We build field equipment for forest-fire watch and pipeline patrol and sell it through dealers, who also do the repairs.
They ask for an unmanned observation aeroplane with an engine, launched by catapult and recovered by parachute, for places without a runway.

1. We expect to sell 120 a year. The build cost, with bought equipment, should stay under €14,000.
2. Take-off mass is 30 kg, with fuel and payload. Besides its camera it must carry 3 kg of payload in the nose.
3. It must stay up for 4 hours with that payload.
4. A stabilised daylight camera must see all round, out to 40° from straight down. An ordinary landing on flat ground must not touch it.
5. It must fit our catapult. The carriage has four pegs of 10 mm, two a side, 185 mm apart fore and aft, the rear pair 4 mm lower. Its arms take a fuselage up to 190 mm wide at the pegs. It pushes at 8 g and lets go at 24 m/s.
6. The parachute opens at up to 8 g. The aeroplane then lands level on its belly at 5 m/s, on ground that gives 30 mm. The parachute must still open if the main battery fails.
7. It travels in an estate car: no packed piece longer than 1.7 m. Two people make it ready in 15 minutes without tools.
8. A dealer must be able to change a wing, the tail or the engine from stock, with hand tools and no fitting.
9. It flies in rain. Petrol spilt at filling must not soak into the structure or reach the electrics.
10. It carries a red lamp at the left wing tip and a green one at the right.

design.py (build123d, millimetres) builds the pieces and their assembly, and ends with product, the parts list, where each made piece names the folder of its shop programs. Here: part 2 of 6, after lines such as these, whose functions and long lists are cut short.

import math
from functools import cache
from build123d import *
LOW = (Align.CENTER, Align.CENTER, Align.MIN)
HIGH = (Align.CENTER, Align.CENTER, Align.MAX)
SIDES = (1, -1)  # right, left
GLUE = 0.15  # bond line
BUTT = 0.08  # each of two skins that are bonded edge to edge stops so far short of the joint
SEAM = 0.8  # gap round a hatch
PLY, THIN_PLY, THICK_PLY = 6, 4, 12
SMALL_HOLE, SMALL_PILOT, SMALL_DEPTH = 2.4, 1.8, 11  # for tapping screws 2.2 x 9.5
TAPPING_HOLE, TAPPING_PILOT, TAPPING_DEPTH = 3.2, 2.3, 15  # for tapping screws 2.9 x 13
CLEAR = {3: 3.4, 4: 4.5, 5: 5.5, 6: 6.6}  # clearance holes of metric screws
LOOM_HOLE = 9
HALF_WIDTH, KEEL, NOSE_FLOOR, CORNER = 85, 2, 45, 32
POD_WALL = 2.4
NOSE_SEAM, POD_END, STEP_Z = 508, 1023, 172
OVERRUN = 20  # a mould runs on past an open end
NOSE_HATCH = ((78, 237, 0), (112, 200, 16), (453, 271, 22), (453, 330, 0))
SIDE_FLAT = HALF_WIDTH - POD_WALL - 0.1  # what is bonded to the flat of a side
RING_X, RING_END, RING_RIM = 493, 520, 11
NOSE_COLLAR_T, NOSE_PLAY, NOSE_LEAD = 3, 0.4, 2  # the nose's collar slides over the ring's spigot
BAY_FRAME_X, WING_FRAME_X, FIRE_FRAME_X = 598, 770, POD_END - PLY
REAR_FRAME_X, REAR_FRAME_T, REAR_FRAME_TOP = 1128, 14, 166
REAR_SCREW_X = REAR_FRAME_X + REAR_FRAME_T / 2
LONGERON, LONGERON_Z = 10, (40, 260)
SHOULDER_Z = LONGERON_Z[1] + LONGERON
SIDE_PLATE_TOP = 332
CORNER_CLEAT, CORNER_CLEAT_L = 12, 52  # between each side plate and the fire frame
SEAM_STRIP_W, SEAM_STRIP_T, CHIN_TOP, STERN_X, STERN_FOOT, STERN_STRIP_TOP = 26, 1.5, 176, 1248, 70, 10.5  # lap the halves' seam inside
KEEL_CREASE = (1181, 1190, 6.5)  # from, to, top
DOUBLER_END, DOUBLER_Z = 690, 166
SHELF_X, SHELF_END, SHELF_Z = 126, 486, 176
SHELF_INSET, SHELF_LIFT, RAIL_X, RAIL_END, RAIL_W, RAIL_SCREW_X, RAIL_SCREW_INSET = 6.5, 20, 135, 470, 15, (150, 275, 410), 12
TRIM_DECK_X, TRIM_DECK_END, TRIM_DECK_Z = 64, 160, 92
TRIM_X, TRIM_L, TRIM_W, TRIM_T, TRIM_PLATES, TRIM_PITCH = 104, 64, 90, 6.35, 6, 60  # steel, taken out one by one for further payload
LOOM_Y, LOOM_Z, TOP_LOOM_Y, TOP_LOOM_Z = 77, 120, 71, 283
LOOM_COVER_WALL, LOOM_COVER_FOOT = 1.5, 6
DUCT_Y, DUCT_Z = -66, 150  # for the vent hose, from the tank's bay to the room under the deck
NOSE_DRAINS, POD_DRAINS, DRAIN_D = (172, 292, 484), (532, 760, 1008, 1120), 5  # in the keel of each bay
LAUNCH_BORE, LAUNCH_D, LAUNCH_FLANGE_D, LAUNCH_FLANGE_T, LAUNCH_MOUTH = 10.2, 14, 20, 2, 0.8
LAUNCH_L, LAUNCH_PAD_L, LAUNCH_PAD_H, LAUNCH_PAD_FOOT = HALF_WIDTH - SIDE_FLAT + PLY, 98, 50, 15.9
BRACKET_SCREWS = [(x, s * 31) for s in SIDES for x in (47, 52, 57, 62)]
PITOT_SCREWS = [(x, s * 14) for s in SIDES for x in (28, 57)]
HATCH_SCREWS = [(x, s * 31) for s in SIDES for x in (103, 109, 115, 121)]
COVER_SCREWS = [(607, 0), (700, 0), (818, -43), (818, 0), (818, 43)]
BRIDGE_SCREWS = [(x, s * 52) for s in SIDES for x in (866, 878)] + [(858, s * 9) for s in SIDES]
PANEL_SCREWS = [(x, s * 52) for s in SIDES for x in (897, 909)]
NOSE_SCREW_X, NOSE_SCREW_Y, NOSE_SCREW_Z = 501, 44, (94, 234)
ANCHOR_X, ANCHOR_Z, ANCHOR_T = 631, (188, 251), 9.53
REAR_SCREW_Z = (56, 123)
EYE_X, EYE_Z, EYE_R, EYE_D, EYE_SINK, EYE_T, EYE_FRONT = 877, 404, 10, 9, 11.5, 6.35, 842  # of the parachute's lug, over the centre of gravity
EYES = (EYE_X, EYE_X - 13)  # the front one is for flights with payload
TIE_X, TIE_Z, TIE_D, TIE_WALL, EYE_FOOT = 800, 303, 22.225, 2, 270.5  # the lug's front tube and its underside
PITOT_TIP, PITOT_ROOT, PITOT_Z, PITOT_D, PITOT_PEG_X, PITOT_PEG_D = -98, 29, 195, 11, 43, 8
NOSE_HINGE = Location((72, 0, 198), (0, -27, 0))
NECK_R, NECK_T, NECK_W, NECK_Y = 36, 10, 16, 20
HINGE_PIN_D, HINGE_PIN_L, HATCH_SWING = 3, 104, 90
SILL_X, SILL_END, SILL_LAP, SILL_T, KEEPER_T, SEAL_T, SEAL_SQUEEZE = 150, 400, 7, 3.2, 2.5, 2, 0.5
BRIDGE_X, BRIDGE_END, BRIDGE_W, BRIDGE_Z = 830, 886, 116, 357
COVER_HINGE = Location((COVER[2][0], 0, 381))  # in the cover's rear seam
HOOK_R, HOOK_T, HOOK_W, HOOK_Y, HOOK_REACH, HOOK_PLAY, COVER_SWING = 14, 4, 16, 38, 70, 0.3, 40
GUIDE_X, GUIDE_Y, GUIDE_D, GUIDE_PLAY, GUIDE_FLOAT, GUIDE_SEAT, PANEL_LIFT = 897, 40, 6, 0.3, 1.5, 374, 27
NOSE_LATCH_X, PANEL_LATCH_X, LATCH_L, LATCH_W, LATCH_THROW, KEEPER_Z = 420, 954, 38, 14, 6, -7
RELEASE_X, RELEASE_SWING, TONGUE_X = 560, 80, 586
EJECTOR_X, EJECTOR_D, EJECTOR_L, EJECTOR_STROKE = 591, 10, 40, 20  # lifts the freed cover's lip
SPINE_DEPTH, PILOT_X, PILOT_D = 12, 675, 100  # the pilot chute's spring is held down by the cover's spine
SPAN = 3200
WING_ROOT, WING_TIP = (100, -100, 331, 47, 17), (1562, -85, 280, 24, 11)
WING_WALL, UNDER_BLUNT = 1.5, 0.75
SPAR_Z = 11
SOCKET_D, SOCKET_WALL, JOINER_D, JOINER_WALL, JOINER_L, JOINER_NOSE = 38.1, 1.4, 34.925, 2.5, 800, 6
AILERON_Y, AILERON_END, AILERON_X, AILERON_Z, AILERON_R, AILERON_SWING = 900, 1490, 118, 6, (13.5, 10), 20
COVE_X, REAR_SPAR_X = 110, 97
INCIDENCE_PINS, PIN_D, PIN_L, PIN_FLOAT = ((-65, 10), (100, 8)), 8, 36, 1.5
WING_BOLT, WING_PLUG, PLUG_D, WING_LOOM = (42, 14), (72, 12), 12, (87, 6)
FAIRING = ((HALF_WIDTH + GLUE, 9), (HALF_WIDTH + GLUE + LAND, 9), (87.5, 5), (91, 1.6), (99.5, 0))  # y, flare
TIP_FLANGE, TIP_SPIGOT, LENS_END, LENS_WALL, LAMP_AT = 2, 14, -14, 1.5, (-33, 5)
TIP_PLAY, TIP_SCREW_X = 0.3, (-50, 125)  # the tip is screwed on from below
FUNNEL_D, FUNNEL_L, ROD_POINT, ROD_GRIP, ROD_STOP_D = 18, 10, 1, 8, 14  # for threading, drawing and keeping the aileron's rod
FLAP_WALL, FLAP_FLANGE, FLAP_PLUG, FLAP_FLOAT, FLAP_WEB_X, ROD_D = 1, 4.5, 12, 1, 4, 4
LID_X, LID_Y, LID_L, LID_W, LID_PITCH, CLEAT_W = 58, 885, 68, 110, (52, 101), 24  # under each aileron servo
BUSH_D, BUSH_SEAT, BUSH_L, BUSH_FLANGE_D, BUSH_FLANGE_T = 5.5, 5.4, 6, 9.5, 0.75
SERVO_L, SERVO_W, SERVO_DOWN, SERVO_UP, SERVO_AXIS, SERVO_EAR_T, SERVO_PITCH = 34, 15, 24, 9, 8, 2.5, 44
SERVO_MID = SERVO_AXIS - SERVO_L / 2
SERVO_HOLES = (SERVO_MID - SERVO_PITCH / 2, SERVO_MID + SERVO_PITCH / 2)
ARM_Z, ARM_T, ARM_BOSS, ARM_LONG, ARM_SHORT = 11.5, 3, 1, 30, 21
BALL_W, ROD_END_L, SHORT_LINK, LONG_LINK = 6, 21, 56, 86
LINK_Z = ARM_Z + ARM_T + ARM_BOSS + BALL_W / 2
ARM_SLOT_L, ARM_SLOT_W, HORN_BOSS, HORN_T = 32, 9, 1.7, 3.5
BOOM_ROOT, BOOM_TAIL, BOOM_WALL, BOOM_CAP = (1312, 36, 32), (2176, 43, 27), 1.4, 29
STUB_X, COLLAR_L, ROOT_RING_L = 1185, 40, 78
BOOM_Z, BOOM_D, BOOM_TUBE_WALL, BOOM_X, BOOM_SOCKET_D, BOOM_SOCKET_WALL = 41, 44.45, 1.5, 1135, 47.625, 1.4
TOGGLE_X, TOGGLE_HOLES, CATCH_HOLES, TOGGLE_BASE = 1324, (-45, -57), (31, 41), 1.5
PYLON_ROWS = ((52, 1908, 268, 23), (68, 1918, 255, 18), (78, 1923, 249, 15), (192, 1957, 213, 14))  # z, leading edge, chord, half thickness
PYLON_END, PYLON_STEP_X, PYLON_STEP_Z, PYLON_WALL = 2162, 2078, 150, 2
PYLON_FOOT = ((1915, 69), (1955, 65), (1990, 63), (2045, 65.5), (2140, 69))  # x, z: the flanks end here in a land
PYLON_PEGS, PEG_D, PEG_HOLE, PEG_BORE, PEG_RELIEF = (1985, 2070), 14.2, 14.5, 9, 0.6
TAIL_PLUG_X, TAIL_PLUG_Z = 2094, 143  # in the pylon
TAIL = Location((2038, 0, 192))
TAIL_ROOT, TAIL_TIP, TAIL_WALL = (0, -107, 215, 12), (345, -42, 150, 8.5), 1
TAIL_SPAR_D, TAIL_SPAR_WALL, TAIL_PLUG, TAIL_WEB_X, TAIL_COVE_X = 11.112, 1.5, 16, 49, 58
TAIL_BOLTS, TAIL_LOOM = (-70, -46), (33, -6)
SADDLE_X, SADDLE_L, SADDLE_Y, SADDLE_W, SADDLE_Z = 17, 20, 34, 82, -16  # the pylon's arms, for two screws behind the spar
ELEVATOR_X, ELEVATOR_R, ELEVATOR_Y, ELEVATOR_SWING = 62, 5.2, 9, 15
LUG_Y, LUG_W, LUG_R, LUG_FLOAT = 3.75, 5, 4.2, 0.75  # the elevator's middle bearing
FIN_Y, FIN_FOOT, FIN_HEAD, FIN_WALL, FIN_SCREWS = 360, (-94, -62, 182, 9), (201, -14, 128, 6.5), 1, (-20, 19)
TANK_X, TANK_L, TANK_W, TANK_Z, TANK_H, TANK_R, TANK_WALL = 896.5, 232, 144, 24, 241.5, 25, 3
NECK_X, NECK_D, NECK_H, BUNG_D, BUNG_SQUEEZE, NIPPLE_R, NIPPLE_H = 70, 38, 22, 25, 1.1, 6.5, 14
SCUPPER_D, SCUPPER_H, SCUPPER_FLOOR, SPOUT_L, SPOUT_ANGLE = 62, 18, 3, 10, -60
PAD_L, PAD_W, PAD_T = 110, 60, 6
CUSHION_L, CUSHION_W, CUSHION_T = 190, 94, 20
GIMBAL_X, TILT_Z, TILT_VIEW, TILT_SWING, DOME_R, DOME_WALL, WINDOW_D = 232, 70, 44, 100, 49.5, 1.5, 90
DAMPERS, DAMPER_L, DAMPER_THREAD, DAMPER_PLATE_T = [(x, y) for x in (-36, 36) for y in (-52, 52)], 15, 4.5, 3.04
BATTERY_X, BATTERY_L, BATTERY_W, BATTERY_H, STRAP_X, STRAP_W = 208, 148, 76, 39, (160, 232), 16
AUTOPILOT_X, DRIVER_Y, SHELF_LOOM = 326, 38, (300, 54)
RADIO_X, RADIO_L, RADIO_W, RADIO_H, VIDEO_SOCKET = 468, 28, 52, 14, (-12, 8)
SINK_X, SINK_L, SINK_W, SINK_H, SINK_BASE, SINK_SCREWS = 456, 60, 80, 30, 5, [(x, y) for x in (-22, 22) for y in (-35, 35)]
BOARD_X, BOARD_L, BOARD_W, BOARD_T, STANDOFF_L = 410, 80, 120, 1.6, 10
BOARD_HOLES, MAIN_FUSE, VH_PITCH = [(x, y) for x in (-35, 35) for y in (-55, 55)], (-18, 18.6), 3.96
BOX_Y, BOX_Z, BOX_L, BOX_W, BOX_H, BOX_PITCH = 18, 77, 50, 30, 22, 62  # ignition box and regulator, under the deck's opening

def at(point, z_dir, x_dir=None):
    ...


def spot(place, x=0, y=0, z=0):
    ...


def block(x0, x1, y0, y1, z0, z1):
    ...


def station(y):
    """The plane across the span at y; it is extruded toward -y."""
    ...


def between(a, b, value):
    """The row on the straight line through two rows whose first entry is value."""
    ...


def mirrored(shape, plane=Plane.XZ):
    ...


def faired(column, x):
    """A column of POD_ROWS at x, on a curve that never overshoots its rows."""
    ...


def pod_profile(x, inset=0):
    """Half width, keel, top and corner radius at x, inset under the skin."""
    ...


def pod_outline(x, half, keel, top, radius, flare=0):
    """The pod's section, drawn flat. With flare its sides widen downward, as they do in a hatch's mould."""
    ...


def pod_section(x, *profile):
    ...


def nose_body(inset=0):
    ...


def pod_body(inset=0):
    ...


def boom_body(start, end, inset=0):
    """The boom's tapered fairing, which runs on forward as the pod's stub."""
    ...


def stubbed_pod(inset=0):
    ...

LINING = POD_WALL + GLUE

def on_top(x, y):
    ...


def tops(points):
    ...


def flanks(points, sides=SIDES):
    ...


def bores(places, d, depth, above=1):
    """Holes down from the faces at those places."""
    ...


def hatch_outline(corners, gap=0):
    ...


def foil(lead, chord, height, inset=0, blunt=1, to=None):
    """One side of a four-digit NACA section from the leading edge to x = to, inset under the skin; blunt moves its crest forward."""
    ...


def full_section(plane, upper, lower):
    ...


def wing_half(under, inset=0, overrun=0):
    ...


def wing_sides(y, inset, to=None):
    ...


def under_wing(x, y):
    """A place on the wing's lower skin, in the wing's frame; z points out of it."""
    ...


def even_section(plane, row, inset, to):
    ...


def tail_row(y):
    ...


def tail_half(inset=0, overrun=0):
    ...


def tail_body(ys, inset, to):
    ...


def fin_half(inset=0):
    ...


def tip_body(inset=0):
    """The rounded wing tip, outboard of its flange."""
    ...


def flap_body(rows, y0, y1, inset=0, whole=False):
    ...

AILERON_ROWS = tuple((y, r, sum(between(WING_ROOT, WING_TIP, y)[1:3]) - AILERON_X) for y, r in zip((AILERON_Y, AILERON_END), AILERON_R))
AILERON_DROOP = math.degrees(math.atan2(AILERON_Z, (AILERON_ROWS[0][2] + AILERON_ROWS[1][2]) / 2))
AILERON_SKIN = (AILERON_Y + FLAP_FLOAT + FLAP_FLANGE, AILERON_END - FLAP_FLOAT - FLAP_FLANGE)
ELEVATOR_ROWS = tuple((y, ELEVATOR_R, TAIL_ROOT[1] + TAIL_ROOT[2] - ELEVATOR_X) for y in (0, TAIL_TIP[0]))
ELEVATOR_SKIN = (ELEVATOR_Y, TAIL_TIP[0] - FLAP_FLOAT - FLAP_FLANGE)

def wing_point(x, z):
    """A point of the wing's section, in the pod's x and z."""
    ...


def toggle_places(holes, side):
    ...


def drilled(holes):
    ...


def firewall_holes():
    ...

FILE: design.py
# ---------------------------------------------------------------- Wing: skins, tips and ailerons

AILERON_SERVO_X = AILERON_X - SHORT_LINK
AILERON_SERVO_Y = AILERON_Y - PLY - SERVO_EAR_T


def lid_outline(gap=0):
    with BuildSketch() as outline:
        with Locations((LID_X, LID_Y)):
            RectangleRounded(LID_L - 2 * gap, LID_W - 2 * gap, 5 - gap)
    return outline.sketch


def wing_cutouts(under):
    with BuildSketch() as cutouts:
        with Locations((COVE_X + 75 - 2 * under, (AILERON_Y + AILERON_END) / 2)):
            RectangleRounded(150, AILERON_END - AILERON_Y, 2.5)
        if under:
            add(lid_outline())
    return cutouts.sketch


def tip_screws(side=1):
    """In the wing's frame."""
    y = WING_TIP[0] - TIP_SPIGOT / 2
    return [Pos(0, (side - 1) * y, 0) * under_wing(x, y) for x in TIP_SCREW_X]


@cache
def wing_skin(under):
    with BuildPart() as skin:
        add(wing_half(under))
        add(wing_half(under, WING_WALL, OVERRUN), mode=Mode.SUBTRACT)
        split(bisect_by=Plane.XY.offset(BUTT))
        extrude(wing_cutouts(under), amount=60, both=True, mode=Mode.SUBTRACT)
        if under:
            mirror(about=Plane.XY, mode=Mode.REPLACE)
            add(bores(tip_screws(), SMALL_HOLE, 3), mode=Mode.SUBTRACT)
    return skin.part


def make_upper_skin_right():
    return wing_skin(False)


def make_lower_skin_right():
    return wing_skin(True)


def make_upper_skin_left():
    return mirrored(wing_skin(False))


def make_lower_skin_left():
    return mirrored(wing_skin(True))


CLEAT_Y = (LID_Y - LID_PITCH[1] / 2, LID_Y + LID_PITCH[1] / 2)


def lid_screws(side=1):
    """In the wing's frame."""
    return [Pos(0, (side - 1) * y, 0) * under_wing(LID_X + s * LID_PITCH[0] / 2, y) for y in CLEAT_Y for s in SIDES]


@cache
def make_servo_lid_right():
    with BuildPart() as lid:
        add(wing_half(True))
        add(wing_half(True, WING_WALL, OVERRUN), mode=Mode.SUBTRACT)
        extrude(lid_outline(SEAM / 2), amount=30, mode=Mode.INTERSECT)
        mirror(about=Plane.XY, mode=Mode.REPLACE)
        with BuildSketch():
            with Locations((AILERON_SERVO_X, AILERON_SERVO_Y + ARM_Z + ARM_T / 2)):
                SlotOverall(ARM_SLOT_L, ARM_SLOT_W)
        extrude(amount=-30, mode=Mode.SUBTRACT)
        add(bores(lid_screws(), SMALL_HOLE, 3), mode=Mode.SUBTRACT)
    return lid.part


def make_servo_lid_left():
    return mirrored(make_servo_lid_right())


TIP_Y = WING_TIP[0] + TIP_FLANGE
LAMP_Y = TIP_Y + 7
AILERON_ROD = (AILERON_Y - PLY + 0.5, WING_TIP[0] + ROD_GRIP)  # between its stop and a blind socket in the wing's tip


@cache
def make_wing_tip_right():
    with BuildPart() as tip:
        add(tip_body())
        add(block(-200, LENS_END, 0, SPAN, -50, 50), mode=Mode.SUBTRACT)
        extrude(tip_body().faces().sort_by(Axis.Y)[0], amount=TIP_FLANGE - GLUE, dir=(0, -1, 0))
        extrude(full_section(station(WING_TIP[0] + GLUE), *wing_sides(TIP_Y, WING_WALL + TIP_PLAY)), amount=TIP_SPIGOT)
        for x, length, height, reach in ((22, 64, 24, 18), (84, 54, 15, 16)):  # hollow, open to the wing
            with BuildSketch(station(TIP_Y + reach)):
                with Locations((x, 5)):
                    SlotOverall(length, height * 0.8)
            extrude(amount=50, mode=Mode.SUBTRACT)
        lamp = [at((LAMP_AT[0], LAMP_Y, LAMP_AT[1]), (0, 1, 0))]
        add(bores(lamp, 9, LAMP_Y - TIP_Y + 1, 0))
        add(bores(lamp, 4.5, 40) + pilots(tip_screws()), mode=Mode.SUBTRACT)
        with Locations(at((AILERON_X, WING_TIP[0] + GLUE - TIP_SPIGOT, AILERON_Z), (0, -1, 0))):
            CounterSinkHole(ROD_D / 2 + TIP_PLAY, ROD_D, TIP_SPIGOT + ROD_GRIP + 0.5, 90)
    return tip.part


def make_wing_tip_left():
    return mirrored(make_wing_tip_right())


@cache
def make_lamp_cover_right():
    with BuildPart() as lens:
        add(tip_body())
        add(block(-200, LENS_END - 0.1, TIP_Y + 0.1, SPAN, -50, 50), mode=Mode.INTERSECT)
        add(tip_body(LENS_WALL), mode=Mode.SUBTRACT)
    return lens.part


def make_lamp_cover_left():
    return mirrored(make_lamp_cover_right())


def flap_skin(rows, y0, y1):
    with BuildPart() as skin:
        add(flap_body(rows, y0, y1))
        add(flap_body(rows, y0 - OVERRUN, y1 + OVERRUN, FLAP_WALL), mode=Mode.SUBTRACT)
        split(bisect_by=Plane.XY.offset(BUTT))
    return skin.part


def make_aileron_skin_a():  # upper on the right wing, lower on the left
    return flap_skin(AILERON_ROWS, *AILERON_SKIN)


def make_aileron_skin_b():
    return mirrored(make_aileron_skin_a(), Plane.XY)


def flap_rib(rows, flange, plugs, horn=None, play=0.1):
    """A flange as large as the flap, plugs that the skins are bonded to, and a horn whose boss carries the link."""
    with BuildPart() as rib:
        add(flap_body(rows, *flange, whole=True))
        for plug in plugs:
            add(flap_body(rows, *plug, FLAP_WALL + GLUE, whole=True))
        if horn:
            x, y, z = horn
            with BuildSketch(station(y - HORN_BOSS)):
                with Locations((x, z)):
                    Circle(5)
                with Locations((12, 0)):
                    Rectangle(26, 1)
                make_hull()
            extrude(amount=HORN_T)
            add(bores([at(horn, (0, 1, 0))], 5.6, 2, 0))
            add(bores([at(horn, (0, 1, 0))], 3.2, 8), mode=Mode.SUBTRACT)
        add(bores([at((0, flange[0], 0), (0, 1, 0))], ROD_D + 2 * play, 40, 40), mode=Mode.SUBTRACT)
    return rib.part


def aileron_bushes(side=1):
    """In the aileron's two end faces; z points out of it."""
    return [at((0, side * y, 0), (0, side * out, 0)) for y, out in ((AILERON_Y + FLAP_FLOAT, -1), (AILERON_END - FLAP_FLOAT, 1))]


@cache
def make_aileron_horn_right():
    """Carries the inner bush, behind a funnel that catches the rod's point as it comes through the aileron."""
    y = AILERON_SKIN[0]
    link = spot(Rot(0, -AILERON_DROOP, 0), 0, AILERON_SERVO_Y + LINK_Z - BALL_W / 2, -ARM_LONG)
    with BuildPart() as horn:
        add(flap_rib(AILERON_ROWS, (y - FLAP_FLANGE, y - 0.1), [(y - 1, y + FLAP_PLUG)], tuple(link), TIP_PLAY))
        with Locations(at((0, y + FLAP_PLUG, 0), (0, 1, 0))):
            Cone(ROD_D / 2 + TIP_PLAY, FUNNEL_D / 2, FUNNEL_L, align=HIGH, mode=Mode.SUBTRACT)
        add(bores(aileron_bushes()[:1], BUSH_SEAT, BUSH_L), mode=Mode.SUBTRACT)
    return horn.part


def make_aileron_horn_left():
    return mirrored(make_aileron_horn_right())


def make_aileron_end_rib():
    y = AILERON_SKIN[1]
    with BuildPart() as rib:
        add(flap_rib(AILERON_ROWS, (y + 0.1, y + FLAP_FLANGE), [(y - FLAP_PLUG, y + 1)], play=TIP_PLAY))
        add(bores(aileron_bushes()[1:], BUSH_SEAT, BUSH_L), mode=Mode.SUBTRACT)
    return rib.part


# ---------------------------------------------------------------- Boom and tail: skins

BOOM_FAIRING = (BOOM_ROOT[0] + 0.3, BOOM_TAIL[0])


def peg_places():
    return [Pos(x, 0, sum(between(BOOM_ROOT, BOOM_TAIL, x)[1:])) for x in PYLON_PEGS]


def boom_holes(side):
    return [(toggle_places(TOGGLE_HOLES, side), SMALL_HOLE), (peg_places(), PEG_HOLE)]


def boom_mould(inset=0):
    return boom_body(BOOM_FAIRING[0] - OVERRUN, BOOM_FAIRING[1] + OVERRUN, inset)


def boom_half(side):
    with BuildPart() as half:
        add(boom_body(*BOOM_FAIRING))
        add(boom_mould(BOOM_WALL), mode=Mode.SUBTRACT)
        add(block(0, 3000, side * BUTT, side * 50, -10, 100), mode=Mode.INTERSECT)
        add(drilled(boom_holes(side)), mode=Mode.SUBTRACT)
    return half.part


def make_boom_right():
    return boom_half(1)


def make_boom_left():
    return boom_half(-1)


def along_boom(x, z=BOOM_Z):
    return at((x, 0, z), (1, 0, 0), (0, 1, 0))


def make_boom_cap():
    x, z, radius = BOOM_TAIL
    with BuildPart() as cap:
        with BuildSketch(Plane.XY.offset(z)):
            with Locations((x + SEAM / 2, 0)):
                Ellipse(BOOM_CAP, radius)
                Ellipse(BOOM_CAP - 3, radius - 8, mode=Mode.SUBTRACT)
                Rectangle(50, 50, align=(Align.MIN, Align.MIN), mode=Mode.INTERSECT)
        revolve(axis=Axis((0, 0, z), (1, 0, 0)))
        add(boom_body(x - 22, x + 1, BOOM_WALL + GLUE))
        add(bores([along_boom(x - 4)], BOOM_D + 0.3, 30, 0), mode=Mode.SUBTRACT)
        add(bores([along_boom(x + 2, z)], 2 * radius - 20, 10, 0), mode=Mode.SUBTRACT)
    return cap.part


def saddle_screws():
    """In the tailplane's frame; z points down."""
    return [Location((SADDLE_X, s * SADDLE_Y, SADDLE_Z), (180, 0, 0)) for s in SIDES]


def saddle():
    """Two arms under the tailplane, on a bulkhead that is slotted for the elevator's link."""
    half = [(SADDLE_W / 2, 0), (SADDLE_W / 2, SADDLE_Z), (SADDLE_Y - 6, SADDLE_Z), (10, -ARM_LONG - 16)]
    with BuildPart() as arms:
        with BuildSketch(Plane.YZ.offset(SADDLE_X)):
            Polygon(*[(-y, z) for y, z in half], *half[::-1], align=None)
            RectangleRounded(10, 2 * (ARM_LONG + 6), 4, mode=Mode.SUBTRACT)
        extrude(amount=SADDLE_L / 2, both=True)
        with BuildSketch():
            with Locations((SADDLE_X, 0)):
                RectangleRounded(SADDLE_L - 0.2, SADDLE_W - 0.2, 8)
        extrude(amount=-60, mode=Mode.INTERSECT)
        add(bores(saddle_screws(), CLEAR[4], 20), mode=Mode.SUBTRACT)
    return arms.part


def tail_socket_cradle():
    seat = TAIL_SOCKET_W / 2 + GLUE
    with BuildPart() as cradle:
        add(block(TAIL_PLUG_X + 2, TAIL_PLUG_X + 10, -8, 8, TAIL_PLUG_Z - seat - 4, TAIL_PLUG_Z + 4))
        add(block(TAIL_PLUG_X, TAIL_PLUG_X + 12, -seat, seat, TAIL_PLUG_Z - seat, TAIL_PLUG_Z + 5), mode=Mode.SUBTRACT)
    return cradle.part


def make_pylon():
    with BuildPart() as pylon:
        loft([even_section(Plane.XY.offset(r[0]), r, 0, PYLON_END) for r in PYLON_ROWS], ruled=True)
        with BuildPart(mode=Mode.SUBTRACT):  # hollow, with a block for the tailplane's inserts
            room = [between(*PYLON_ROWS[2:], z) for z in (PYLON_ROWS[2][0] - 3, PYLON_ROWS[3][0] + 1)]
            loft([even_section(Plane.XY.offset(r[0]), r, PYLON_WALL, PYLON_END - 35) for r in room], ruled=True)
            add(TAIL * block(-100, TAIL_BOLTS[1] + 5, -20, 20, -34, 5), mode=Mode.SUBTRACT)
        add([TAIL * saddle(), tail_socket_cradle()])
        add(TAIL * tail_body((-SADDLE_W, 0, SADDLE_W), -0.2, TAIL_COVE_X), mode=Mode.SUBTRACT)
        with BuildSketch(Plane.XZ):  # room for the elevator and its horn
            Polygon((PYLON_STEP_X, 200), (PYLON_STEP_X + 8, PYLON_STEP_Z + 3), (PYLON_END + 1, PYLON_STEP_Z - 3), (PYLON_END + 1, 200), align=None)
        extrude(amount=30, both=True, mode=Mode.SUBTRACT)
        add(boom_body(PYLON_ROWS[0][1] - 10, BOOM_TAIL[0], -GLUE), mode=Mode.SUBTRACT)
        with BuildSketch(Plane.XZ):
            with BuildLine():
                Spline(PYLON_FOOT)
                Polyline(PYLON_FOOT[-1], (PYLON_FOOT[-1][0], 0), (PYLON_FOOT[0][0], 0), PYLON_FOOT[0])
            make_face()
        extrude(amount=30, both=True, mode=Mode.SUBTRACT)
        front, rear = peg_places()
        add(bores([front], PEG_D, 12, 3))
        with BuildSketch(Plane(rear).offset(3)):  # relieved fore and aft, so that the front peg alone locates along the boom
            Ellipse(PEG_D / 2 - PEG_RELIEF, PEG_D / 2)
        extrude(amount=-15)
        add(bores(peg_places(), PEG_BORE, 13, 8), mode=Mode.SUBTRACT)
        add(bores(tail_inserts(), 5, 14, 3), mode=Mode.SUBTRACT)
    return pylon.part


def make_pylon_seat():
    """Fills the gap between the tube and its fairing under the pylon"""
    with BuildPart() as seat:
        add(boom_body(PYLON_PEGS[0] - 16, PYLON_PEGS[1] + 16, BOOM_WALL + GLUE))
        add(block(0, 3000, -18, 18, BOOM_Z, 100), mode=Mode.INTERSECT)
        add(bores([along_boom(BOOM_TAIL[0])], BOOM_D + 2 * GLUE, 300) + bores(peg_places(), PEG_HOLE, 15), mode=Mode.SUBTRACT)
    return seat.part


def tail_height(x, y=0, inset=0):
    return foil(*tail_row(y)[1:], inset, 1, x)[-1][1]


def tail_inserts():
    return [TAIL * Pos(x, 0, -tail_height(x) - 1) for x in TAIL_BOLTS]


ELEVATOR_SERVO_X = ELEVATOR_X - LONG_LINK


def tail_cutouts(under):
    with BuildSketch() as cutouts:
        with Locations(*[(x, 0) for x in TAIL_BOLTS]):
            Circle(CLEAR[4] / 2)
        if under:  # for the saddle's screws, and the servo's arm and lead
            with Locations(*[(SADDLE_X, s * SADDLE_Y) for s in SIDES]):
                Circle(CLEAR[4] / 2)
            with Locations((ELEVATOR_SERVO_X, -LINK_Z + ARM_Z + ARM_T / 2)):
                SlotOverall(ARM_SLOT_L - 6, ARM_SLOT_W)
            with Locations(TAIL_LOOM):
                Circle(LOOM_HOLE / 2)
    return cutouts.sketch


def tail_skin(under):
    with BuildPart() as skin:
        add(tail_half())
        add(tail_half(TAIL_WALL, OVERRUN), mode=Mode.SUBTRACT)
        add(block(-200, TAIL_COVE_X, -400, 400, BUTT, 20), mode=Mode.INTERSECT)
        extrude(tail_cutouts(under), amount=20, both=True, mode=Mode.SUBTRACT)
        if under:
            mirror(about=Plane.XY, mode=Mode.REPLACE)
    return skin.part


def make_tail_upper_skin():
    return tail_skin(False)


def make_tail_lower_skin():
    return tail_skin(True)


def make_elevator_skin():
    return flap_skin(ELEVATOR_ROWS, *ELEVATOR_SKIN)


def make_elevator_horn():
    plugs = [(ELEVATOR_Y - 1, ELEVATOR_Y + FLAP_PLUG), (-ELEVATOR_Y - FLAP_PLUG, 1 - ELEVATOR_Y)]
    with BuildPart() as horn:
        add(flap_rib(ELEVATOR_ROWS, (0.1 - ELEVATOR_Y, ELEVATOR_Y - 0.1), plugs, (0, -BALL_W / 2, -ARM_LONG)))
        with Locations((LUG_R + 1, LUG_Y, 0)):
            Box(20, LUG_W + 2 * LUG_FLOAT, 20, align=(Align.MAX, Align.CENTER, Align.CENTER), mode=Mode.SUBTRACT)
    return horn.part


def make_elevator_end_rib():
    y = ELEVATOR_SKIN[1]
    return flap_rib(ELEVATOR_ROWS, (y + 0.1, y + FLAP_FLANGE), [(y - FLAP_PLUG, y + 1)])


@cache
def make_fin_skin_a():
    with BuildPart() as skin:
        add(fin_half())
        add(fin_half(FIN_WALL), mode=Mode.SUBTRACT)
        split(bisect_by=Plane.XY.offset(BUTT))
        add(bores([Pos(x, 0, 0) for x in FIN_SCREWS], CLEAR[3], 1, 20), mode=Mode.SUBTRACT)
    return skin.part


def make_fin_skin_b():
    return mirrored(make_fin_skin_a(), Plane.XY)


# ---------------------------------------------------------------- Pod: frames, shelves and fittings


def tube(d, wall, length):
    with BuildPart() as part:
        with BuildSketch():
            Circle(d / 2)
            Circle(d / 2 - wall, mode=Mode.SUBTRACT)
        extrude(amount=length)
    return part.part


def round_bar(d, length):
    with BuildPart() as part:
        Cylinder(d / 2, length, align=LOW)
    return part.part


def across(x, z=0):
    """A plate across the pod, with its front at x: its own x is the pod's y, and its y the pod's z."""
    return at((x, 0, z), (1, 0, 0), (0, 1, 0))


def pilots(places, through=False):
    return bores(places, SMALL_PILOT, SMALL_DEPTH + 3 * through)


NOSE_SIDE_SCREWS = [(NOSE_SCREW_X, z) for z in NOSE_SCREW_Z]
NOSE_TOP_SCREWS = [(NOSE_SCREW_X, s * NOSE_SCREW_Y) for s in SIDES]


SPIGOT_INSET = LINING + NOSE_COLLAR_T + NOSE_PLAY


def ring_section(inset):
    return pod_section(RING_X, *pod_profile(RING_X, inset))

def make_ring_frame():
    """Bonded into the pod; its straight spigot carries the nose."""
    with BuildPart() as ring:
        extrude(ring_section(SPIGOT_INSET), amount=RING_END - RING_X - 1)
        chamfer(ring.faces().sort_by(Axis.X)[0].edges(), NOSE_LEAD)
        with BuildPart():
            add(block(NOSE_SEAM - SEAM / 2 + 0.1, RING_END, -100, 100, -10, 400))
            add(pod_body(LINING), mode=Mode.INTERSECT)
        extrude(ring_section(LINING + RING_RIM), amount=RING_END - RING_X, mode=Mode.SUBTRACT)
        add(bores(flanks(NOSE_SIDE_SCREWS), 5, 18) + bores(tops(NOSE_TOP_SCREWS), 4, 18), mode=Mode.SUBTRACT)  # for heat-set inserts
    return ring.part


def make_nose_collar():
    """The nose's halves are bonded round it. It is sintered like the ring, so the two shrink alike, and it doubles the skin under the screws."""
    with BuildPart() as collar:
        add(block(RING_X, NOSE_SEAM - SEAM / 2, -100, 100, -10, 400))
        add(nose_body(LINING), mode=Mode.INTERSECT)
        extrude(ring_section(LINING + NOSE_COLLAR_T), amount=RING_END - RING_X, mode=Mode.SUBTRACT)
        chamfer(collar.faces().sort_by(Axis.X)[-1].inner_wires()[0].edges(), NOSE_LEAD / 2)
        add(bores(flanks(NOSE_SIDE_SCREWS), CLEAR[4], 10) + bores(tops(NOSE_TOP_SCREWS), CLEAR[3], 10), mode=Mode.SUBTRACT)
    return collar.part


def on_seam(start, end, top):
    return block(start, end, -SEAM_STRIP_W / 2, SEAM_STRIP_W / 2, 0, top)


def nose_strip(start, end, top):
    with BuildPart() as strip:
        add(on_seam(start, end, top))
        add(nose_body(LINING), mode=Mode.INTERSECT)
        add(nose_body(LINING + SEAM_STRIP_T), mode=Mode.SUBTRACT)
    return strip.part


def make_chin_strip():
    return nose_strip(0, NOSE_DRAINS[0] - DRAIN_D, CHIN_TOP)


def make_keel_strip():
    return nose_strip(NOSE_DRAINS[1] + DRAIN_D, NOSE_DRAINS[2] - DRAIN_D, CHIN_TOP)


def make_stern_strip():
    """Relieved over the crease where the pod's keel runs into the boom's stub."""
    with BuildPart() as strip:
        add(on_seam(REAR_FRAME_X + REAR_FRAME_T + GLUE, BOOM_ROOT[0] - COLLAR_L - GLUE, STERN_STRIP_TOP))
        add(stubbed_pod(LINING), mode=Mode.INTERSECT)
        add(on_seam(*KEEL_CREASE), mode=Mode.SUBTRACT)
    return strip.part


def make_stern_post():
    with BuildPart() as post:
        add(block(STERN_X, BOOM_ROOT[0], -100, 100, STERN_FOOT, STEP_Z))
        add(pod_body(LINING), mode=Mode.INTERSECT)
    return post.part


def frame(x, top, windows, holes=(), longerons=True, looms=((LOOM_Y, LOOM_Z),)):
    """A plywood frame, cut off at top, with open notches for the looms and the longerons."""
    with BuildPart() as part:
        with BuildSketch():
            add(pod_outline(x, *pod_profile(x, LINING)))
            Rectangle(200, 2 * top, mode=Mode.INTERSECT)
            for y, z in looms:
                with Locations(*[(s * HALF_WIDTH, z) for s in SIDES]):
                    SlotOverall(2 * (HALF_WIDTH - y) + LOOM_HOLE, LOOM_HOLE, mode=Mode.SUBTRACT)
            if longerons:
                with Locations(*[(s * SIDE_FLAT, z + LONGERON / 2) for s in SIDES for z in LONGERON_Z]):
                    Rectangle(2 * LONGERON + 0.2, LONGERON + 0.2, mode=Mode.SUBTRACT)
            for z, width, height in windows:
                with Locations((0, z)):
                    RectangleRounded(width, height, 12, mode=Mode.SUBTRACT)
            for y, z, d in holes:
                with Locations((y, z)):
                    Circle(d / 2, mode=Mode.SUBTRACT)
        extrude(amount=PLY)
    return part.part


def make_bay_frame():
    return frame(BAY_FRAME_X, SHOULDER_Z, [(105, 110, 84), (205, 110, 84)])


def make_wing_frame():
    return frame(WING_FRAME_X, SIDE_PLATE_TOP, [(45, 100, 50), (258, 100, 96)], looms=((LOOM_Y, LOOM_Z), (TOP_LOOM_Y, TOP_LOOM_Z)))


def make_fire_frame():
    holes = firewall_holes() + [(0, BOOM_Z, BOOM_SOCKET_D + 0.2), (DUCT_Y, DUCT_Z, LOOM_HOLE)]
    return frame(FIRE_FRAME_X, 400, [], holes, longerons=False)


def make_corner_cleat():
    with BuildPart() as cleat:
        Box(CORNER_CLEAT, CORNER_CLEAT, CORNER_CLEAT_L, align=(Align.MAX, Align.CENTER, Align.MAX))
    return cleat.part


def make_loom_cover():
    """Bonded to the skin over the low loom, which it keeps from the tank; it is also the tank's stop to that side."""
    wall, depth = LOOM_COVER_WALL, SIDE_FLAT - LOOM_Y + LOOM_HOLE / 2
    with BuildPart() as cover:
        with BuildSketch():
            RectangleRounded(2 * depth, LOOM_HOLE + 2 * wall, 2 * wall)
            Rectangle(2 * wall, LOOM_HOLE + 2 * (wall + LOOM_COVER_FOOT))
            RectangleRounded(2 * (depth - wall), LOOM_HOLE, wall, mode=Mode.SUBTRACT)
            split(bisect_by=Plane.YZ)
        extrude(amount=FIRE_FRAME_X - WING_FRAME_X - PLY - 2 * GLUE)
    return cover.part


def box_screws(side):
    return [Pos(REAR_SCREW_X + s * BOX_PITCH / 2, side * BOX_Y, BOX_Z) for s in SIDES]


def make_rear_frame():
    """Carries the boom's socket, and on a tray in its window the ignition box and the regulator."""
    with BuildPart() as part:
        add(block(REAR_FRAME_X, REAR_FRAME_X + REAR_FRAME_T, -100, 100, -10, REAR_FRAME_TOP))
        add(pod_body(LINING), mode=Mode.INTERSECT)
        with BuildSketch(Plane.YZ.offset(REAR_FRAME_X)):
            with Locations((0, BOOM_Z)):
                Circle(BOOM_SOCKET_D / 2 + GLUE)
            with Locations((0, 115)):
                RectangleRounded(116, 82, 14)
            with Locations(*[(s * 44, 38) for s in SIDES]):
                SlotOverall(46, 24, rotation=90)
        extrude(amount=REAR_FRAME_T, mode=Mode.SUBTRACT)
        with BuildSketch(Plane.XY.offset(BOX_Z)):
            with Locations((REAR_SCREW_X, 0)):
                RectangleRounded(BOX_PITCH + 12, 2 * BOX_Y + BOX_W + 4, 6)
        extrude(amount=-4)
        add(bores(box_screws(1) + box_screws(-1), 8, 11, 0))
        add(bores(rear_screws() + box_screws(1) + box_screws(-1), TAPPING_PILOT, TAPPING_DEPTH), mode=Mode.SUBTRACT)
    return part.part


def rear_screws():
    return flanks([(REAR_SCREW_X, z) for z in REAR_SCREW_Z])


def make_longeron():
    with BuildPart() as strip:
        Box(FIRE_FRAME_X - RING_END, LONGERON, LONGERON, align=(Align.MIN, Align.CENTER, Align.MIN))
    return strip.part


def make_side_plate():
    with BuildPart() as plate:
        with BuildSketch():
            with Locations((WING_FRAME_X + PLY, SHOULDER_Z)):
                Rectangle(FIRE_FRAME_X - WING_FRAME_X - PLY, SIDE_PLATE_TOP - SHOULDER_Z, align=Align.MIN)
            for (x, z), d in ((wing_point(0, SPAR_Z), SOCKET_D + 0.2), (wing_point(*WING_BOLT), CLEAR[5]), (wing_point(*WING_PLUG), PLUG_D + 0.2),
                              ((TIE_X, TIE_Z), TIE_D + 0.2)):
                with Locations((x, z)):
                    Circle(d / 2, mode=Mode.SUBTRACT)
            with Locations(*[wing_point(*p) for p in INCIDENCE_PINS]):  # slots, so that the pins set the incidence only
                SlotCenterToCenter(PIN_FLOAT, PIN_D + 0.2, mode=Mode.SUBTRACT)
        extrude(amount=PLY)
    return plate.part


def lug_blank():
    spar, rear, roof = wing_point(0, SPAR_Z), EYE_X + EYE_R, faired(3, EYE_FRONT) + 2
    with BuildPart() as lug:
        with BuildSketch() as head:
            Polygon((EYE_FRONT, roof - 1), (EYE_FRONT, roof), (EYES[1] - 7, EYE_Z + EYE_R), (rear, EYE_Z + EYE_R), (rear, roof - 1), align=None)
            fillet(head.vertices().group_by(Axis.Y)[-1], EYE_R)
            with BuildSketch() as foot:
                Polygon((TIE_X - 19, EYE_FOOT), (spar[0] + 27, EYE_FOOT), (spar[0] + 27, spar[1] + 20), (rear, BRIDGE_Z - 12), (rear, roof), (EYE_FRONT, roof),
                        (EYE_FRONT, BRIDGE_Z - 12), (TIE_X - 19, TIE_Z + 14), align=None)
                fillet([v for v in foot.vertices() if v.Y < BRIDGE_Z], 10)
            add(foot.sketch)
            for centre, d in ((spar, SOCKET_D + 0.3), ((TIE_X, TIE_Z), TIE_D + 0.3), *[((x, EYE_Z), EYE_D) for x in EYES], ((EYE_FRONT + 3, spar[1] + 2), 36)):
                with Locations(centre):
                    Circle(d / 2, mode=Mode.SUBTRACT)
        extrude(amount=EYE_T / 2, both=True)
    return lug.part


def eye_mouths():
    return [at((x, EYE_Z, s * EYE_T / 2), (0, 0, s)) for x in EYES for s in SIDES]


def make_suspension_lug():
    """The aeroplane hangs level from one of its two eyes; its foot sits on the carry-through and the tie tube, and holds the tank down."""
    with BuildPart() as lug:
        add(lug_blank())
        with Locations(*eye_mouths()):  # no sharp edge bears on the riser
            CounterSinkHole(EYE_D / 2, EYE_SINK / 2, EYE_T, 90)
    return lug.part


def make_tie_tube():
    return tube(TIE_D, TIE_WALL, 2 * SIDE_FLAT)


def make_launch_doubler():
    """Spreads a bush's load over the skin; it stands on the longeron or on the parachute's floor."""
    with BuildPart() as plate:
        with BuildSketch():
            with Locations((0, -LAUNCH_PAD_FOOT)):
                RectangleRounded(LAUNCH_PAD_L, LAUNCH_PAD_H, 6, align=(Align.CENTER, Align.MIN))
            Circle(LAUNCH_D / 2 + 0.1, mode=Mode.SUBTRACT)
        extrude(amount=PLY / 2, both=True)
    return plate.part


def make_launch_bush():
    with BuildPart() as bush:
        Cylinder(LAUNCH_D / 2, LAUNCH_L, align=LOW)
        Cylinder(LAUNCH_FLANGE_D / 2, LAUNCH_FLANGE_T, align=HIGH)
        Hole(LAUNCH_BORE / 2)
        chamfer(bush.edges().group_by(Axis.Z)[-1].sort_by(SortBy.RADIUS)[0], LAUNCH_MOUTH)
    return bush.part


def make_anchor_doubler():
    """Spreads the pull of the parachute's container over the skin."""
    x, top = BAY_FRAME_X + PLY + 0.5, LONGERON_Z[1] - 0.2
    with BuildPart() as plate:
        with BuildSketch() as outline:
            Polygon((x, DOUBLER_Z), (DOUBLER_END, DOUBLER_Z), (DOUBLER_END, top), (x, top), align=None)
            fillet(outline.vertices(), 6)
            with Locations(*[(ANCHOR_X, z) for z in ANCHOR_Z]):
                Circle(CLEAR[4] / 2, mode=Mode.SUBTRACT)
        extrude(amount=THIN_PLY)
    return plate.part


def make_parachute_floor():
    with BuildPart() as floor:
        with BuildSketch():
            Rectangle(WING_FRAME_X - BAY_FRAME_X - PLY, 2 * SIDE_FLAT)
            with GridLocations(52, 70, 3, 2):
                Circle(17, mode=Mode.SUBTRACT)
        extrude(amount=THIN_PLY)
    return floor.part


def servo_window(pilot):
    """Round a servo's output: the window for its case and the holes for its ears."""
    with BuildSketch() as window:
        with Locations((SERVO_MID, 0)):
            Rectangle(SERVO_L + 0.5, SERVO_W + 0.5)
        with Locations(*[(x, 0) for x in SERVO_HOLES]):
            Circle(pilot / 2)
    return window.sketch


def make_release_shelf():
    with BuildPart() as shelf:
        with BuildSketch():
            with Locations((RING_END - RELEASE_X, 0)):
                Rectangle(BAY_FRAME_X + PLY - RING_END, 2 * SIDE_FLAT - 1, align=(Align.MIN, Align.CENTER))
            add(servo_window(CLEAR[3]), mode=Mode.SUBTRACT)
            with Locations((EJECTOR_X - RELEASE_X, 0)):
                Circle(EJECTOR_D / 2 + 0.1, mode=Mode.SUBTRACT)
            with Locations(*[(0, s * 44) for s in SIDES]):
                RectangleRounded(50, 40, 10, mode=Mode.SUBTRACT)
        extrude(amount=PLY)
    return shelf.part


def nose_side(start, end, inset):
    """Points along the flat of the nose's right side, seen from above."""
    return [(x, pod_profile(x, inset)[0]) for x in (start + (end - start) * k / 12 for k in range(13))]


def nose_plan(start, end, inset):
    edge = nose_side(start, end, inset)
    with BuildSketch() as outline:
        with BuildLine():
            Spline(edge)
            Polyline(edge[-1], (end, 0), (start, 0), edge[0])
        make_face()
        mirror(about=Plane.XZ)
    return outline.sketch


def rail_screws(sides=SIDES):
    return [(x, s * (faired(1, x) - RAIL_SCREW_INSET)) for s in sides for x in RAIL_SCREW_X]


def make_shelf_rail():
    outer, inner = nose_side(RAIL_X, RAIL_END, LINING), nose_side(RAIL_X, RAIL_END, LINING + RAIL_W)
    with BuildPart() as rail:
        with BuildSketch():
            with BuildLine():
                for edge, ends in ((outer, (outer[0], inner[0])), (inner, (outer[-1], inner[-1]))):
                    Spline(edge)
                    Line(*ends)
            make_face()
            with Locations(*rail_screws([1])):
                Circle(TAPPING_PILOT / 2, mode=Mode.SUBTRACT)
        extrude(amount=THICK_PLY / 2, both=True)
    return rail.part


TRIM_SCREWS = [(0, s * TRIM_PITCH / 2) for s in SIDES]


def make_trim_deck():
    with BuildPart() as deck:
        with BuildSketch():
            add(nose_plan(TRIM_DECK_X, TRIM_DECK_END, LINING))
            with Locations((TRIM_X, 0)), Locations(*TRIM_SCREWS):
                Circle(TEE_NUT_D / 2, mode=Mode.SUBTRACT)
        extrude(amount=THICK_PLY)
    return deck.part


def make_trim_plate():
    with BuildPart() as plate:
        with BuildSketch():
            RectangleRounded(TRIM_L, TRIM_W, 6)
            with Locations(*TRIM_SCREWS):
                Circle(CLEAR[5] / 2, mode=Mode.SUBTRACT)
        extrude(amount=TRIM_T)
    return plate.part


def make_nose_shelf():
    """Screwed to two rails; with the nose off, it is lifted and drawn out aft with the camera under it."""
    with BuildPart() as shelf:
        with BuildSketch():
            add(nose_plan(SHELF_X, SHELF_END, SHELF_INSET))
            with Locations(*rail_screws()):
                Circle(TAPPING_HOLE / 2, mode=Mode.SUBTRACT)
            with Locations(*[(GIMBAL_X + x, y) for x, y in DAMPERS]):
                Circle(CLEAR[4] / 2, mode=Mode.SUBTRACT)
            with Locations(*[(BOARD_X + x, y) for x, y in BOARD_HOLES], *[(SINK_X + x, y) for x, y in SINK_SCREWS]):
                Circle(CLEAR[3] / 2, mode=Mode.SUBTRACT)
            with Locations(*[(x, s * (BATTERY_W / 2 + 1)) for x in STRAP_X for s in SIDES]):
                RectangleRounded(STRAP_W + 3, 4, 1, mode=Mode.SUBTRACT)
            with Locations(SHELF_LOOM):
                Circle(7, mode=Mode.SUBTRACT)
            with Locations((SINK_X - SINK_L / 2, 0)):
                RectangleRounded(44, 84, 12, align=(Align.MAX, Align.CENTER), mode=Mode.SUBTRACT)
            with Locations((RADIO_X - RADIO_L / 2 - 0.5, 0)):
                RectangleRounded(2 * RADIO_L, RADIO_W + 1, 3, align=(Align.MIN, Align.CENTER), mode=Mode.SUBTRACT)
        extrude(amount=THIN_PLY)
    return shelf.part


def make_battery_stop():
    with BuildPart() as stop:
        with BuildSketch() as outline:
            Rectangle(60, 14, align=(Align.CENTER, Align.MIN))
            fillet(outline.vertices().group_by(Axis.Y)[-1], 5)
        extrude(amount=PLY)
    return stop.part


ANCHOR_PITCH, ANCHOR_H, ANCHOR_FOOT = ANCHOR_Z[1] - ANCHOR_Z[0], 12, 13


def anchor_blank():
    with BuildPart() as blank:
        with BuildSketch():
            Rectangle(ANCHOR_PITCH + ANCHOR_FOOT, ANCHOR_H, align=(Align.CENTER, Align.MIN))
            RectangleRounded(ANCHOR_PITCH - ANCHOR_FOOT, ANCHOR_H, 3, mode=Mode.SUBTRACT)
        extrude(amount=ANCHOR_T)
    return blank.part


def anchor_feet():
    return [at((s * ANCHOR_PITCH / 2, 0, ANCHOR_T / 2), (0, -1, 0)) for s in SIDES]


def make_harness_anchor():
    """A bridge on the doubler; a strap of the parachute's container is looped round its middle."""
    with BuildPart() as anchor:
        add(anchor_blank())
        add(bores(anchor_feet(), 4, ANCHOR_H + 1), mode=Mode.SUBTRACT)  # M4
    return anchor.part


def make_carry_through():
    return tube(SOCKET_D, SOCKET_WALL, 2 * FAIRING[-1][0])


def make_wing_joiner():
    return tube(JOINER_D, JOINER_WALL, JOINER_L)


def tube_nose(d, wall, length, bore):
    """A cone that leads a tube into its socket, on a spigot that is bonded into the tube."""
    with BuildPart() as nose:
        Cone(d / 2 - 0.1, d / 2 - 3, length, align=LOW)
        Cylinder(d / 2 - wall - GLUE, 12, align=HIGH)
        Hole(bore / 2)
    return nose.part


def make_joiner_nose():
    return tube_nose(JOINER_D, JOINER_WALL, JOINER_NOSE, 25)


def tank_body(inset=0):
    with BuildPart() as tank:
        with Locations((0, 0, inset)):
            Box(TANK_L - 2 * inset, TANK_W - 2 * inset, TANK_H - 2 * inset, align=LOW)
        fillet(tank.edges(), TANK_R - inset)
        with Locations((NECK_X, 0, TANK_H - 10)):
            Cylinder(NECK_D / 2 - inset, NECK_H + 10 - inset, align=LOW)
        fillet(tank.edges().sort_by(Axis.Z)[-1], 6 - inset)
        fillet([e for e in tank.edges().filter_by(GeomType.CIRCLE) if abs(e.radius - NECK_D / 2 + inset) < 0.01 and e.center().Z < TANK_H + 1], 1.5 + inset)
    return tank.part


def make_fuel_tank():
    with BuildPart() as tank:
        add(tank_body())
        add(tank_body(TANK_WALL), mode=Mode.SUBTRACT)
        add(bores([Pos(NECK_X, 0, TANK_H + NECK_H)], BUNG_D, 10), mode=Mode.SUBTRACT)
    return tank.part


def make_tank_pad():
    with BuildPart() as pad:
        with BuildSketch():
            RectangleRounded(PAD_L, PAD_W, 8)
        extrude(amount=PAD_T)
    return pad.part


def make_tank_cushion():
    """Keeps the tank off the keel, and is crushed by a hard landing."""
    with BuildPart() as cushion:
        with BuildSketch():
            RectangleRounded(CUSHION_L, CUSHION_W, 12)
        extrude(amount=CUSHION_T)
    return cushion.part


SPOUT = Rot(0, 0, SPOUT_ANGLE) * at((SCUPPER_D / 2 + SPOUT_L, 0, SCUPPER_FLOOR + 1.5), (1, 0, 0))


def make_scupper():
    """A cup round the tank's neck; what is spilt there runs overboard through a hose."""
    with BuildPart() as cup:
        Cylinder(SCUPPER_D / 2, SCUPPER_H, align=LOW)
        add(bores([SPOUT], 5, SPOUT_L + 1, 0))
        add(bores([Pos(0, 0, SCUPPER_H)], SCUPPER_D - 4, SCUPPER_H - SCUPPER_FLOOR) + bores([SPOUT], 2.8, SPOUT_L + 4), mode=Mode.SUBTRACT)
        Hole(NECK_D / 2 + GLUE)
        chamfer(cup.edges().group_by(Axis.Z)[0].sort_by(SortBy.RADIUS)[0], 1.5)
    return cup.part


# ---------------------------------------------------------------- Hatches: hinges and keepers


def make_nose_hinge_bracket():
    """A block under the fixed skin. The necks swing in its slots, whose roofs stop them."""
    with BuildPart() as bracket:
        add(NOSE_HINGE * block(-50, NECK_R - 8, -HINGE_PIN_L / 2, HINGE_PIN_L / 2, -7, 25))
        add(nose_body(LINING), mode=Mode.INTERSECT)
        add([NOSE_HINGE * block(-NECK_T / 2 - 0.6, 40, s * (NECK_Y - NECK_W / 2 - 0.3), s * (NECK_Y + NECK_W / 2 + 0.3), -10, NECK_T / 2 + 0.25)
             for s in SIDES], mode=Mode.SUBTRACT)
        add(bores([NOSE_HINGE * Rot(90, 0, 0)], HINGE_PIN_D + 0.1, 80, 80) + pilots(tops(BRACKET_SCREWS + PITOT_SCREWS)), mode=Mode.SUBTRACT)
        add(bores(tops([(PITOT_PEG_X, 0)]), PITOT_PEG_D + 0.3, 25), mode=Mode.SUBTRACT)
    return bracket.part


def make_nose_hinge_arm():
    """Two goosenecks on a pad that is screwed under the hatch."""
    with BuildPart() as arm:
        with BuildSketch(*[Plane(NOSE_HINGE * station(s * NECK_Y).location) for s in SIDES]):
            Circle(NECK_R + NECK_T)
            Circle(NECK_R, mode=Mode.SUBTRACT)
            with Locations((0, 2)):
                Rectangle(50, 60, align=(Align.MIN, Align.MAX), mode=Mode.INTERSECT)
            with Locations((0, -(NECK_R + NECK_T / 2) / 2)):
                SlotCenterToCenter(NECK_R + NECK_T / 2, NECK_T, rotation=90)
            Circle(HINGE_PIN_D / 2 + 0.1, mode=Mode.SUBTRACT)
        extrude(amount=NECK_W / 2, both=True)
        add(NOSE_HINGE * block(NECK_R, 66, -37, 37, 0, 25))
        add(nose_body(LINING), mode=Mode.INTERSECT)
        add(pilots(tops(HATCH_SCREWS)), mode=Mode.SUBTRACT)
    return arm.part


def cover_hooks(play=0):
    """Two arcs about the cover's rear seam. They run in slots of the bridge, and leave them when it has opened by HOOK_REACH."""
    ray = lambda angle: (50 * math.sin(math.radians(angle)), -50 * math.cos(math.radians(angle)))
    with BuildPart() as hooks:
        with BuildSketch(*[Plane(COVER_HINGE * station(s * HOOK_Y).location) for s in SIDES]):
            Circle(HOOK_R + HOOK_T + play)
            Circle(HOOK_R - play, mode=Mode.SUBTRACT)
            Polygon((0, 0), ray(-60), ray(0), ray(HOOK_REACH + 6 * play), align=None, mode=Mode.INTERSECT)
        extrude(amount=HOOK_W / 2 + play, both=True)
    return hooks.part


def guide_pins():
    return [Pos(GUIDE_X, s * GUIDE_Y, GUIDE_SEAT) for s in SIDES]


def make_hinge_bridge():
    """Under the roof between cover and panel: slots for the cover's hooks, a fork round the lug, and a hole and a slot for the panel's pins."""
    with BuildPart() as bridge:
        add(block(BRIDGE_X, BRIDGE_END, -BRIDGE_W / 2, BRIDGE_W / 2, BRIDGE_Z, 400))
        add(pod_body(LINING), mode=Mode.INTERSECT)
        add([block(BRIDGE_END, GUIDE_X + 8, s * (GUIDE_Y - 8), s * (GUIDE_Y + 8), BRIDGE_Z, GUIDE_SEAT) for s in SIDES])
        add(cover_hooks(HOOK_PLAY), mode=Mode.SUBTRACT)
        add(block(EYE_FRONT - GLUE, BRIDGE_END + 1, -EYE_T / 2 - GLUE, EYE_T / 2 + GLUE, BRIDGE_Z - 1, 400), mode=Mode.SUBTRACT)
        add([block(EYE_FRONT + 10, BRIDGE_END - 6, s * 15, s * 46, BRIDGE_Z - 1, GUIDE_SEAT + 2) for s in SIDES], mode=Mode.SUBTRACT)
        right, left = guide_pins()
        add(bores([right], GUIDE_D + GUIDE_PLAY, 20) + pilots(tops(BRIDGE_SCREWS)), mode=Mode.SUBTRACT)
        with BuildSketch(Plane(left)):  # a slot, so that this pin only squares the panel
            SlotCenterToCenter(GUIDE_FLOAT, GUIDE_D + GUIDE_PLAY, rotation=90)
        extrude(amount=-20, mode=Mode.SUBTRACT)
    return bridge.part


def make_panel_guide():
    """Screwed under the fuel panel, which is lifted straight off with its two pins."""
    with BuildPart() as guide:
        add(block(GUIDE_X - 5, GUIDE_X + 19, -57, 57, GUIDE_SEAT + 0.1, 400))
        add(pod_body(LINING), mode=Mode.INTERSECT)
        add(bores(guide_pins(), GUIDE_D, GUIDE_SEAT - BRIDGE_Z))
        chamfer(guide.edges().group_by(Axis.Z)[0], 1)
        add(pilots(tops(PANEL_SCREWS), through=True), mode=Mode.SUBTRACT)
    return guide.part


RELEASE_Z = SHOULDER_Z + PLY


def make_cover_spine():
    """Backbone of the parachute cover, with its hooks and the tongue that the release arm holds down."""
    end, heel, seat = COVER_SCREWS[-1][0], BAY_FRAME_X + PLY - 1, RELEASE_Z + 0.1
    under = [(x, faired(3, x) - SPINE_DEPTH) for x in (heel + (end - heel) * k / 6 for k in range(7))]
    with BuildPart() as spine:
        with BuildSketch(Plane.XZ):
            with BuildLine():
                Spline(under)
                Polyline(under[-1], (end, 400), (heel - 7, 400), (heel - 7, RELEASE_Z + ARM_Z - 0.1), (TONGUE_X, RELEASE_Z + ARM_Z - 0.1),
                         (TONGUE_X, seat), (heel, seat), under[0])
            make_face()
        extrude(amount=6, both=True)
        add(COVER_HINGE * block(-23, -2, -49, 49, -12, 5))
        add(pod_body(LINING), mode=Mode.INTERSECT)
        add(cover_hooks())
        add(pilots(tops(COVER_SCREWS[:2]), through=True) + pilots(tops(COVER_SCREWS[2:])), mode=Mode.SUBTRACT)
    return spine.part


KEEPER_X = LATCH_L / 2 + LATCH_THROW + SEAM


SEAL_SEAT = POD_WALL + SEAL_T - SEAL_SQUEEZE


def seam_band(inside, outside, start, end):
    """Along the nose hatch's seam from x = start to end, between two distances from it."""
    with BuildPart() as band:
        with BuildSketch(station(100)):
            add(hatch_outline(NOSE_HATCH, -outside))
            add(hatch_outline(NOSE_HATCH, inside), mode=Mode.SUBTRACT)
            Polygon((start, 0), (end, 0), (end, faired(3, end) + 10), (start, faired(3, start) - 15), align=None, mode=Mode.INTERSECT)
        extrude(amount=200)
    return band.part


def nose_rim(start, end, thickness, *more):
    """A ledge behind the seam, with a rebate for the seal."""
    with BuildPart() as rim:
        add(seam_band(SILL_LAP, SILL_LAP, start, end))
        add(nose_body(SEAL_SEAT + thickness), mode=Mode.SUBTRACT)
        for lump in more:
            add(lump)
        add(nose_body(LINING), mode=Mode.INTERSECT)
        with BuildPart(mode=Mode.SUBTRACT):
            add(seam_band(SILL_LAP + 3, 0, start - 1, end + 1))
            add(nose_body(SEAL_SEAT), mode=Mode.SUBTRACT)
    return rim.part


@cache
def make_nose_sill_right():
    with BuildPart() as sill:
        add(nose_rim(SILL_X, SILL_END - GLUE, SILL_T))
        split(bisect_by=Plane.XZ, keep=Keep.BOTTOM)
    return sill.part


def make_nose_sill_left():
    return mirrored(make_nose_sill_right())


def make_nose_keeper():
    return nose_rim(SILL_END, SHELF_END, KEEPER_T, on_top(NOSE_LATCH_X, 0) * block(KEEPER_X, KEEPER_X + 28, -30, 30, KEEPER_Z, 10))


def make_hatch_seal():
    with BuildPart() as seal:
        add(seam_band(SILL_LAP, -1, SILL_X, SHELF_END))
        add(nose_body(SEAL_SEAT - SEAL_T), mode=Mode.INTERSECT)
        add(nose_body(SEAL_SEAT), mode=Mode.SUBTRACT)
    return seal.part
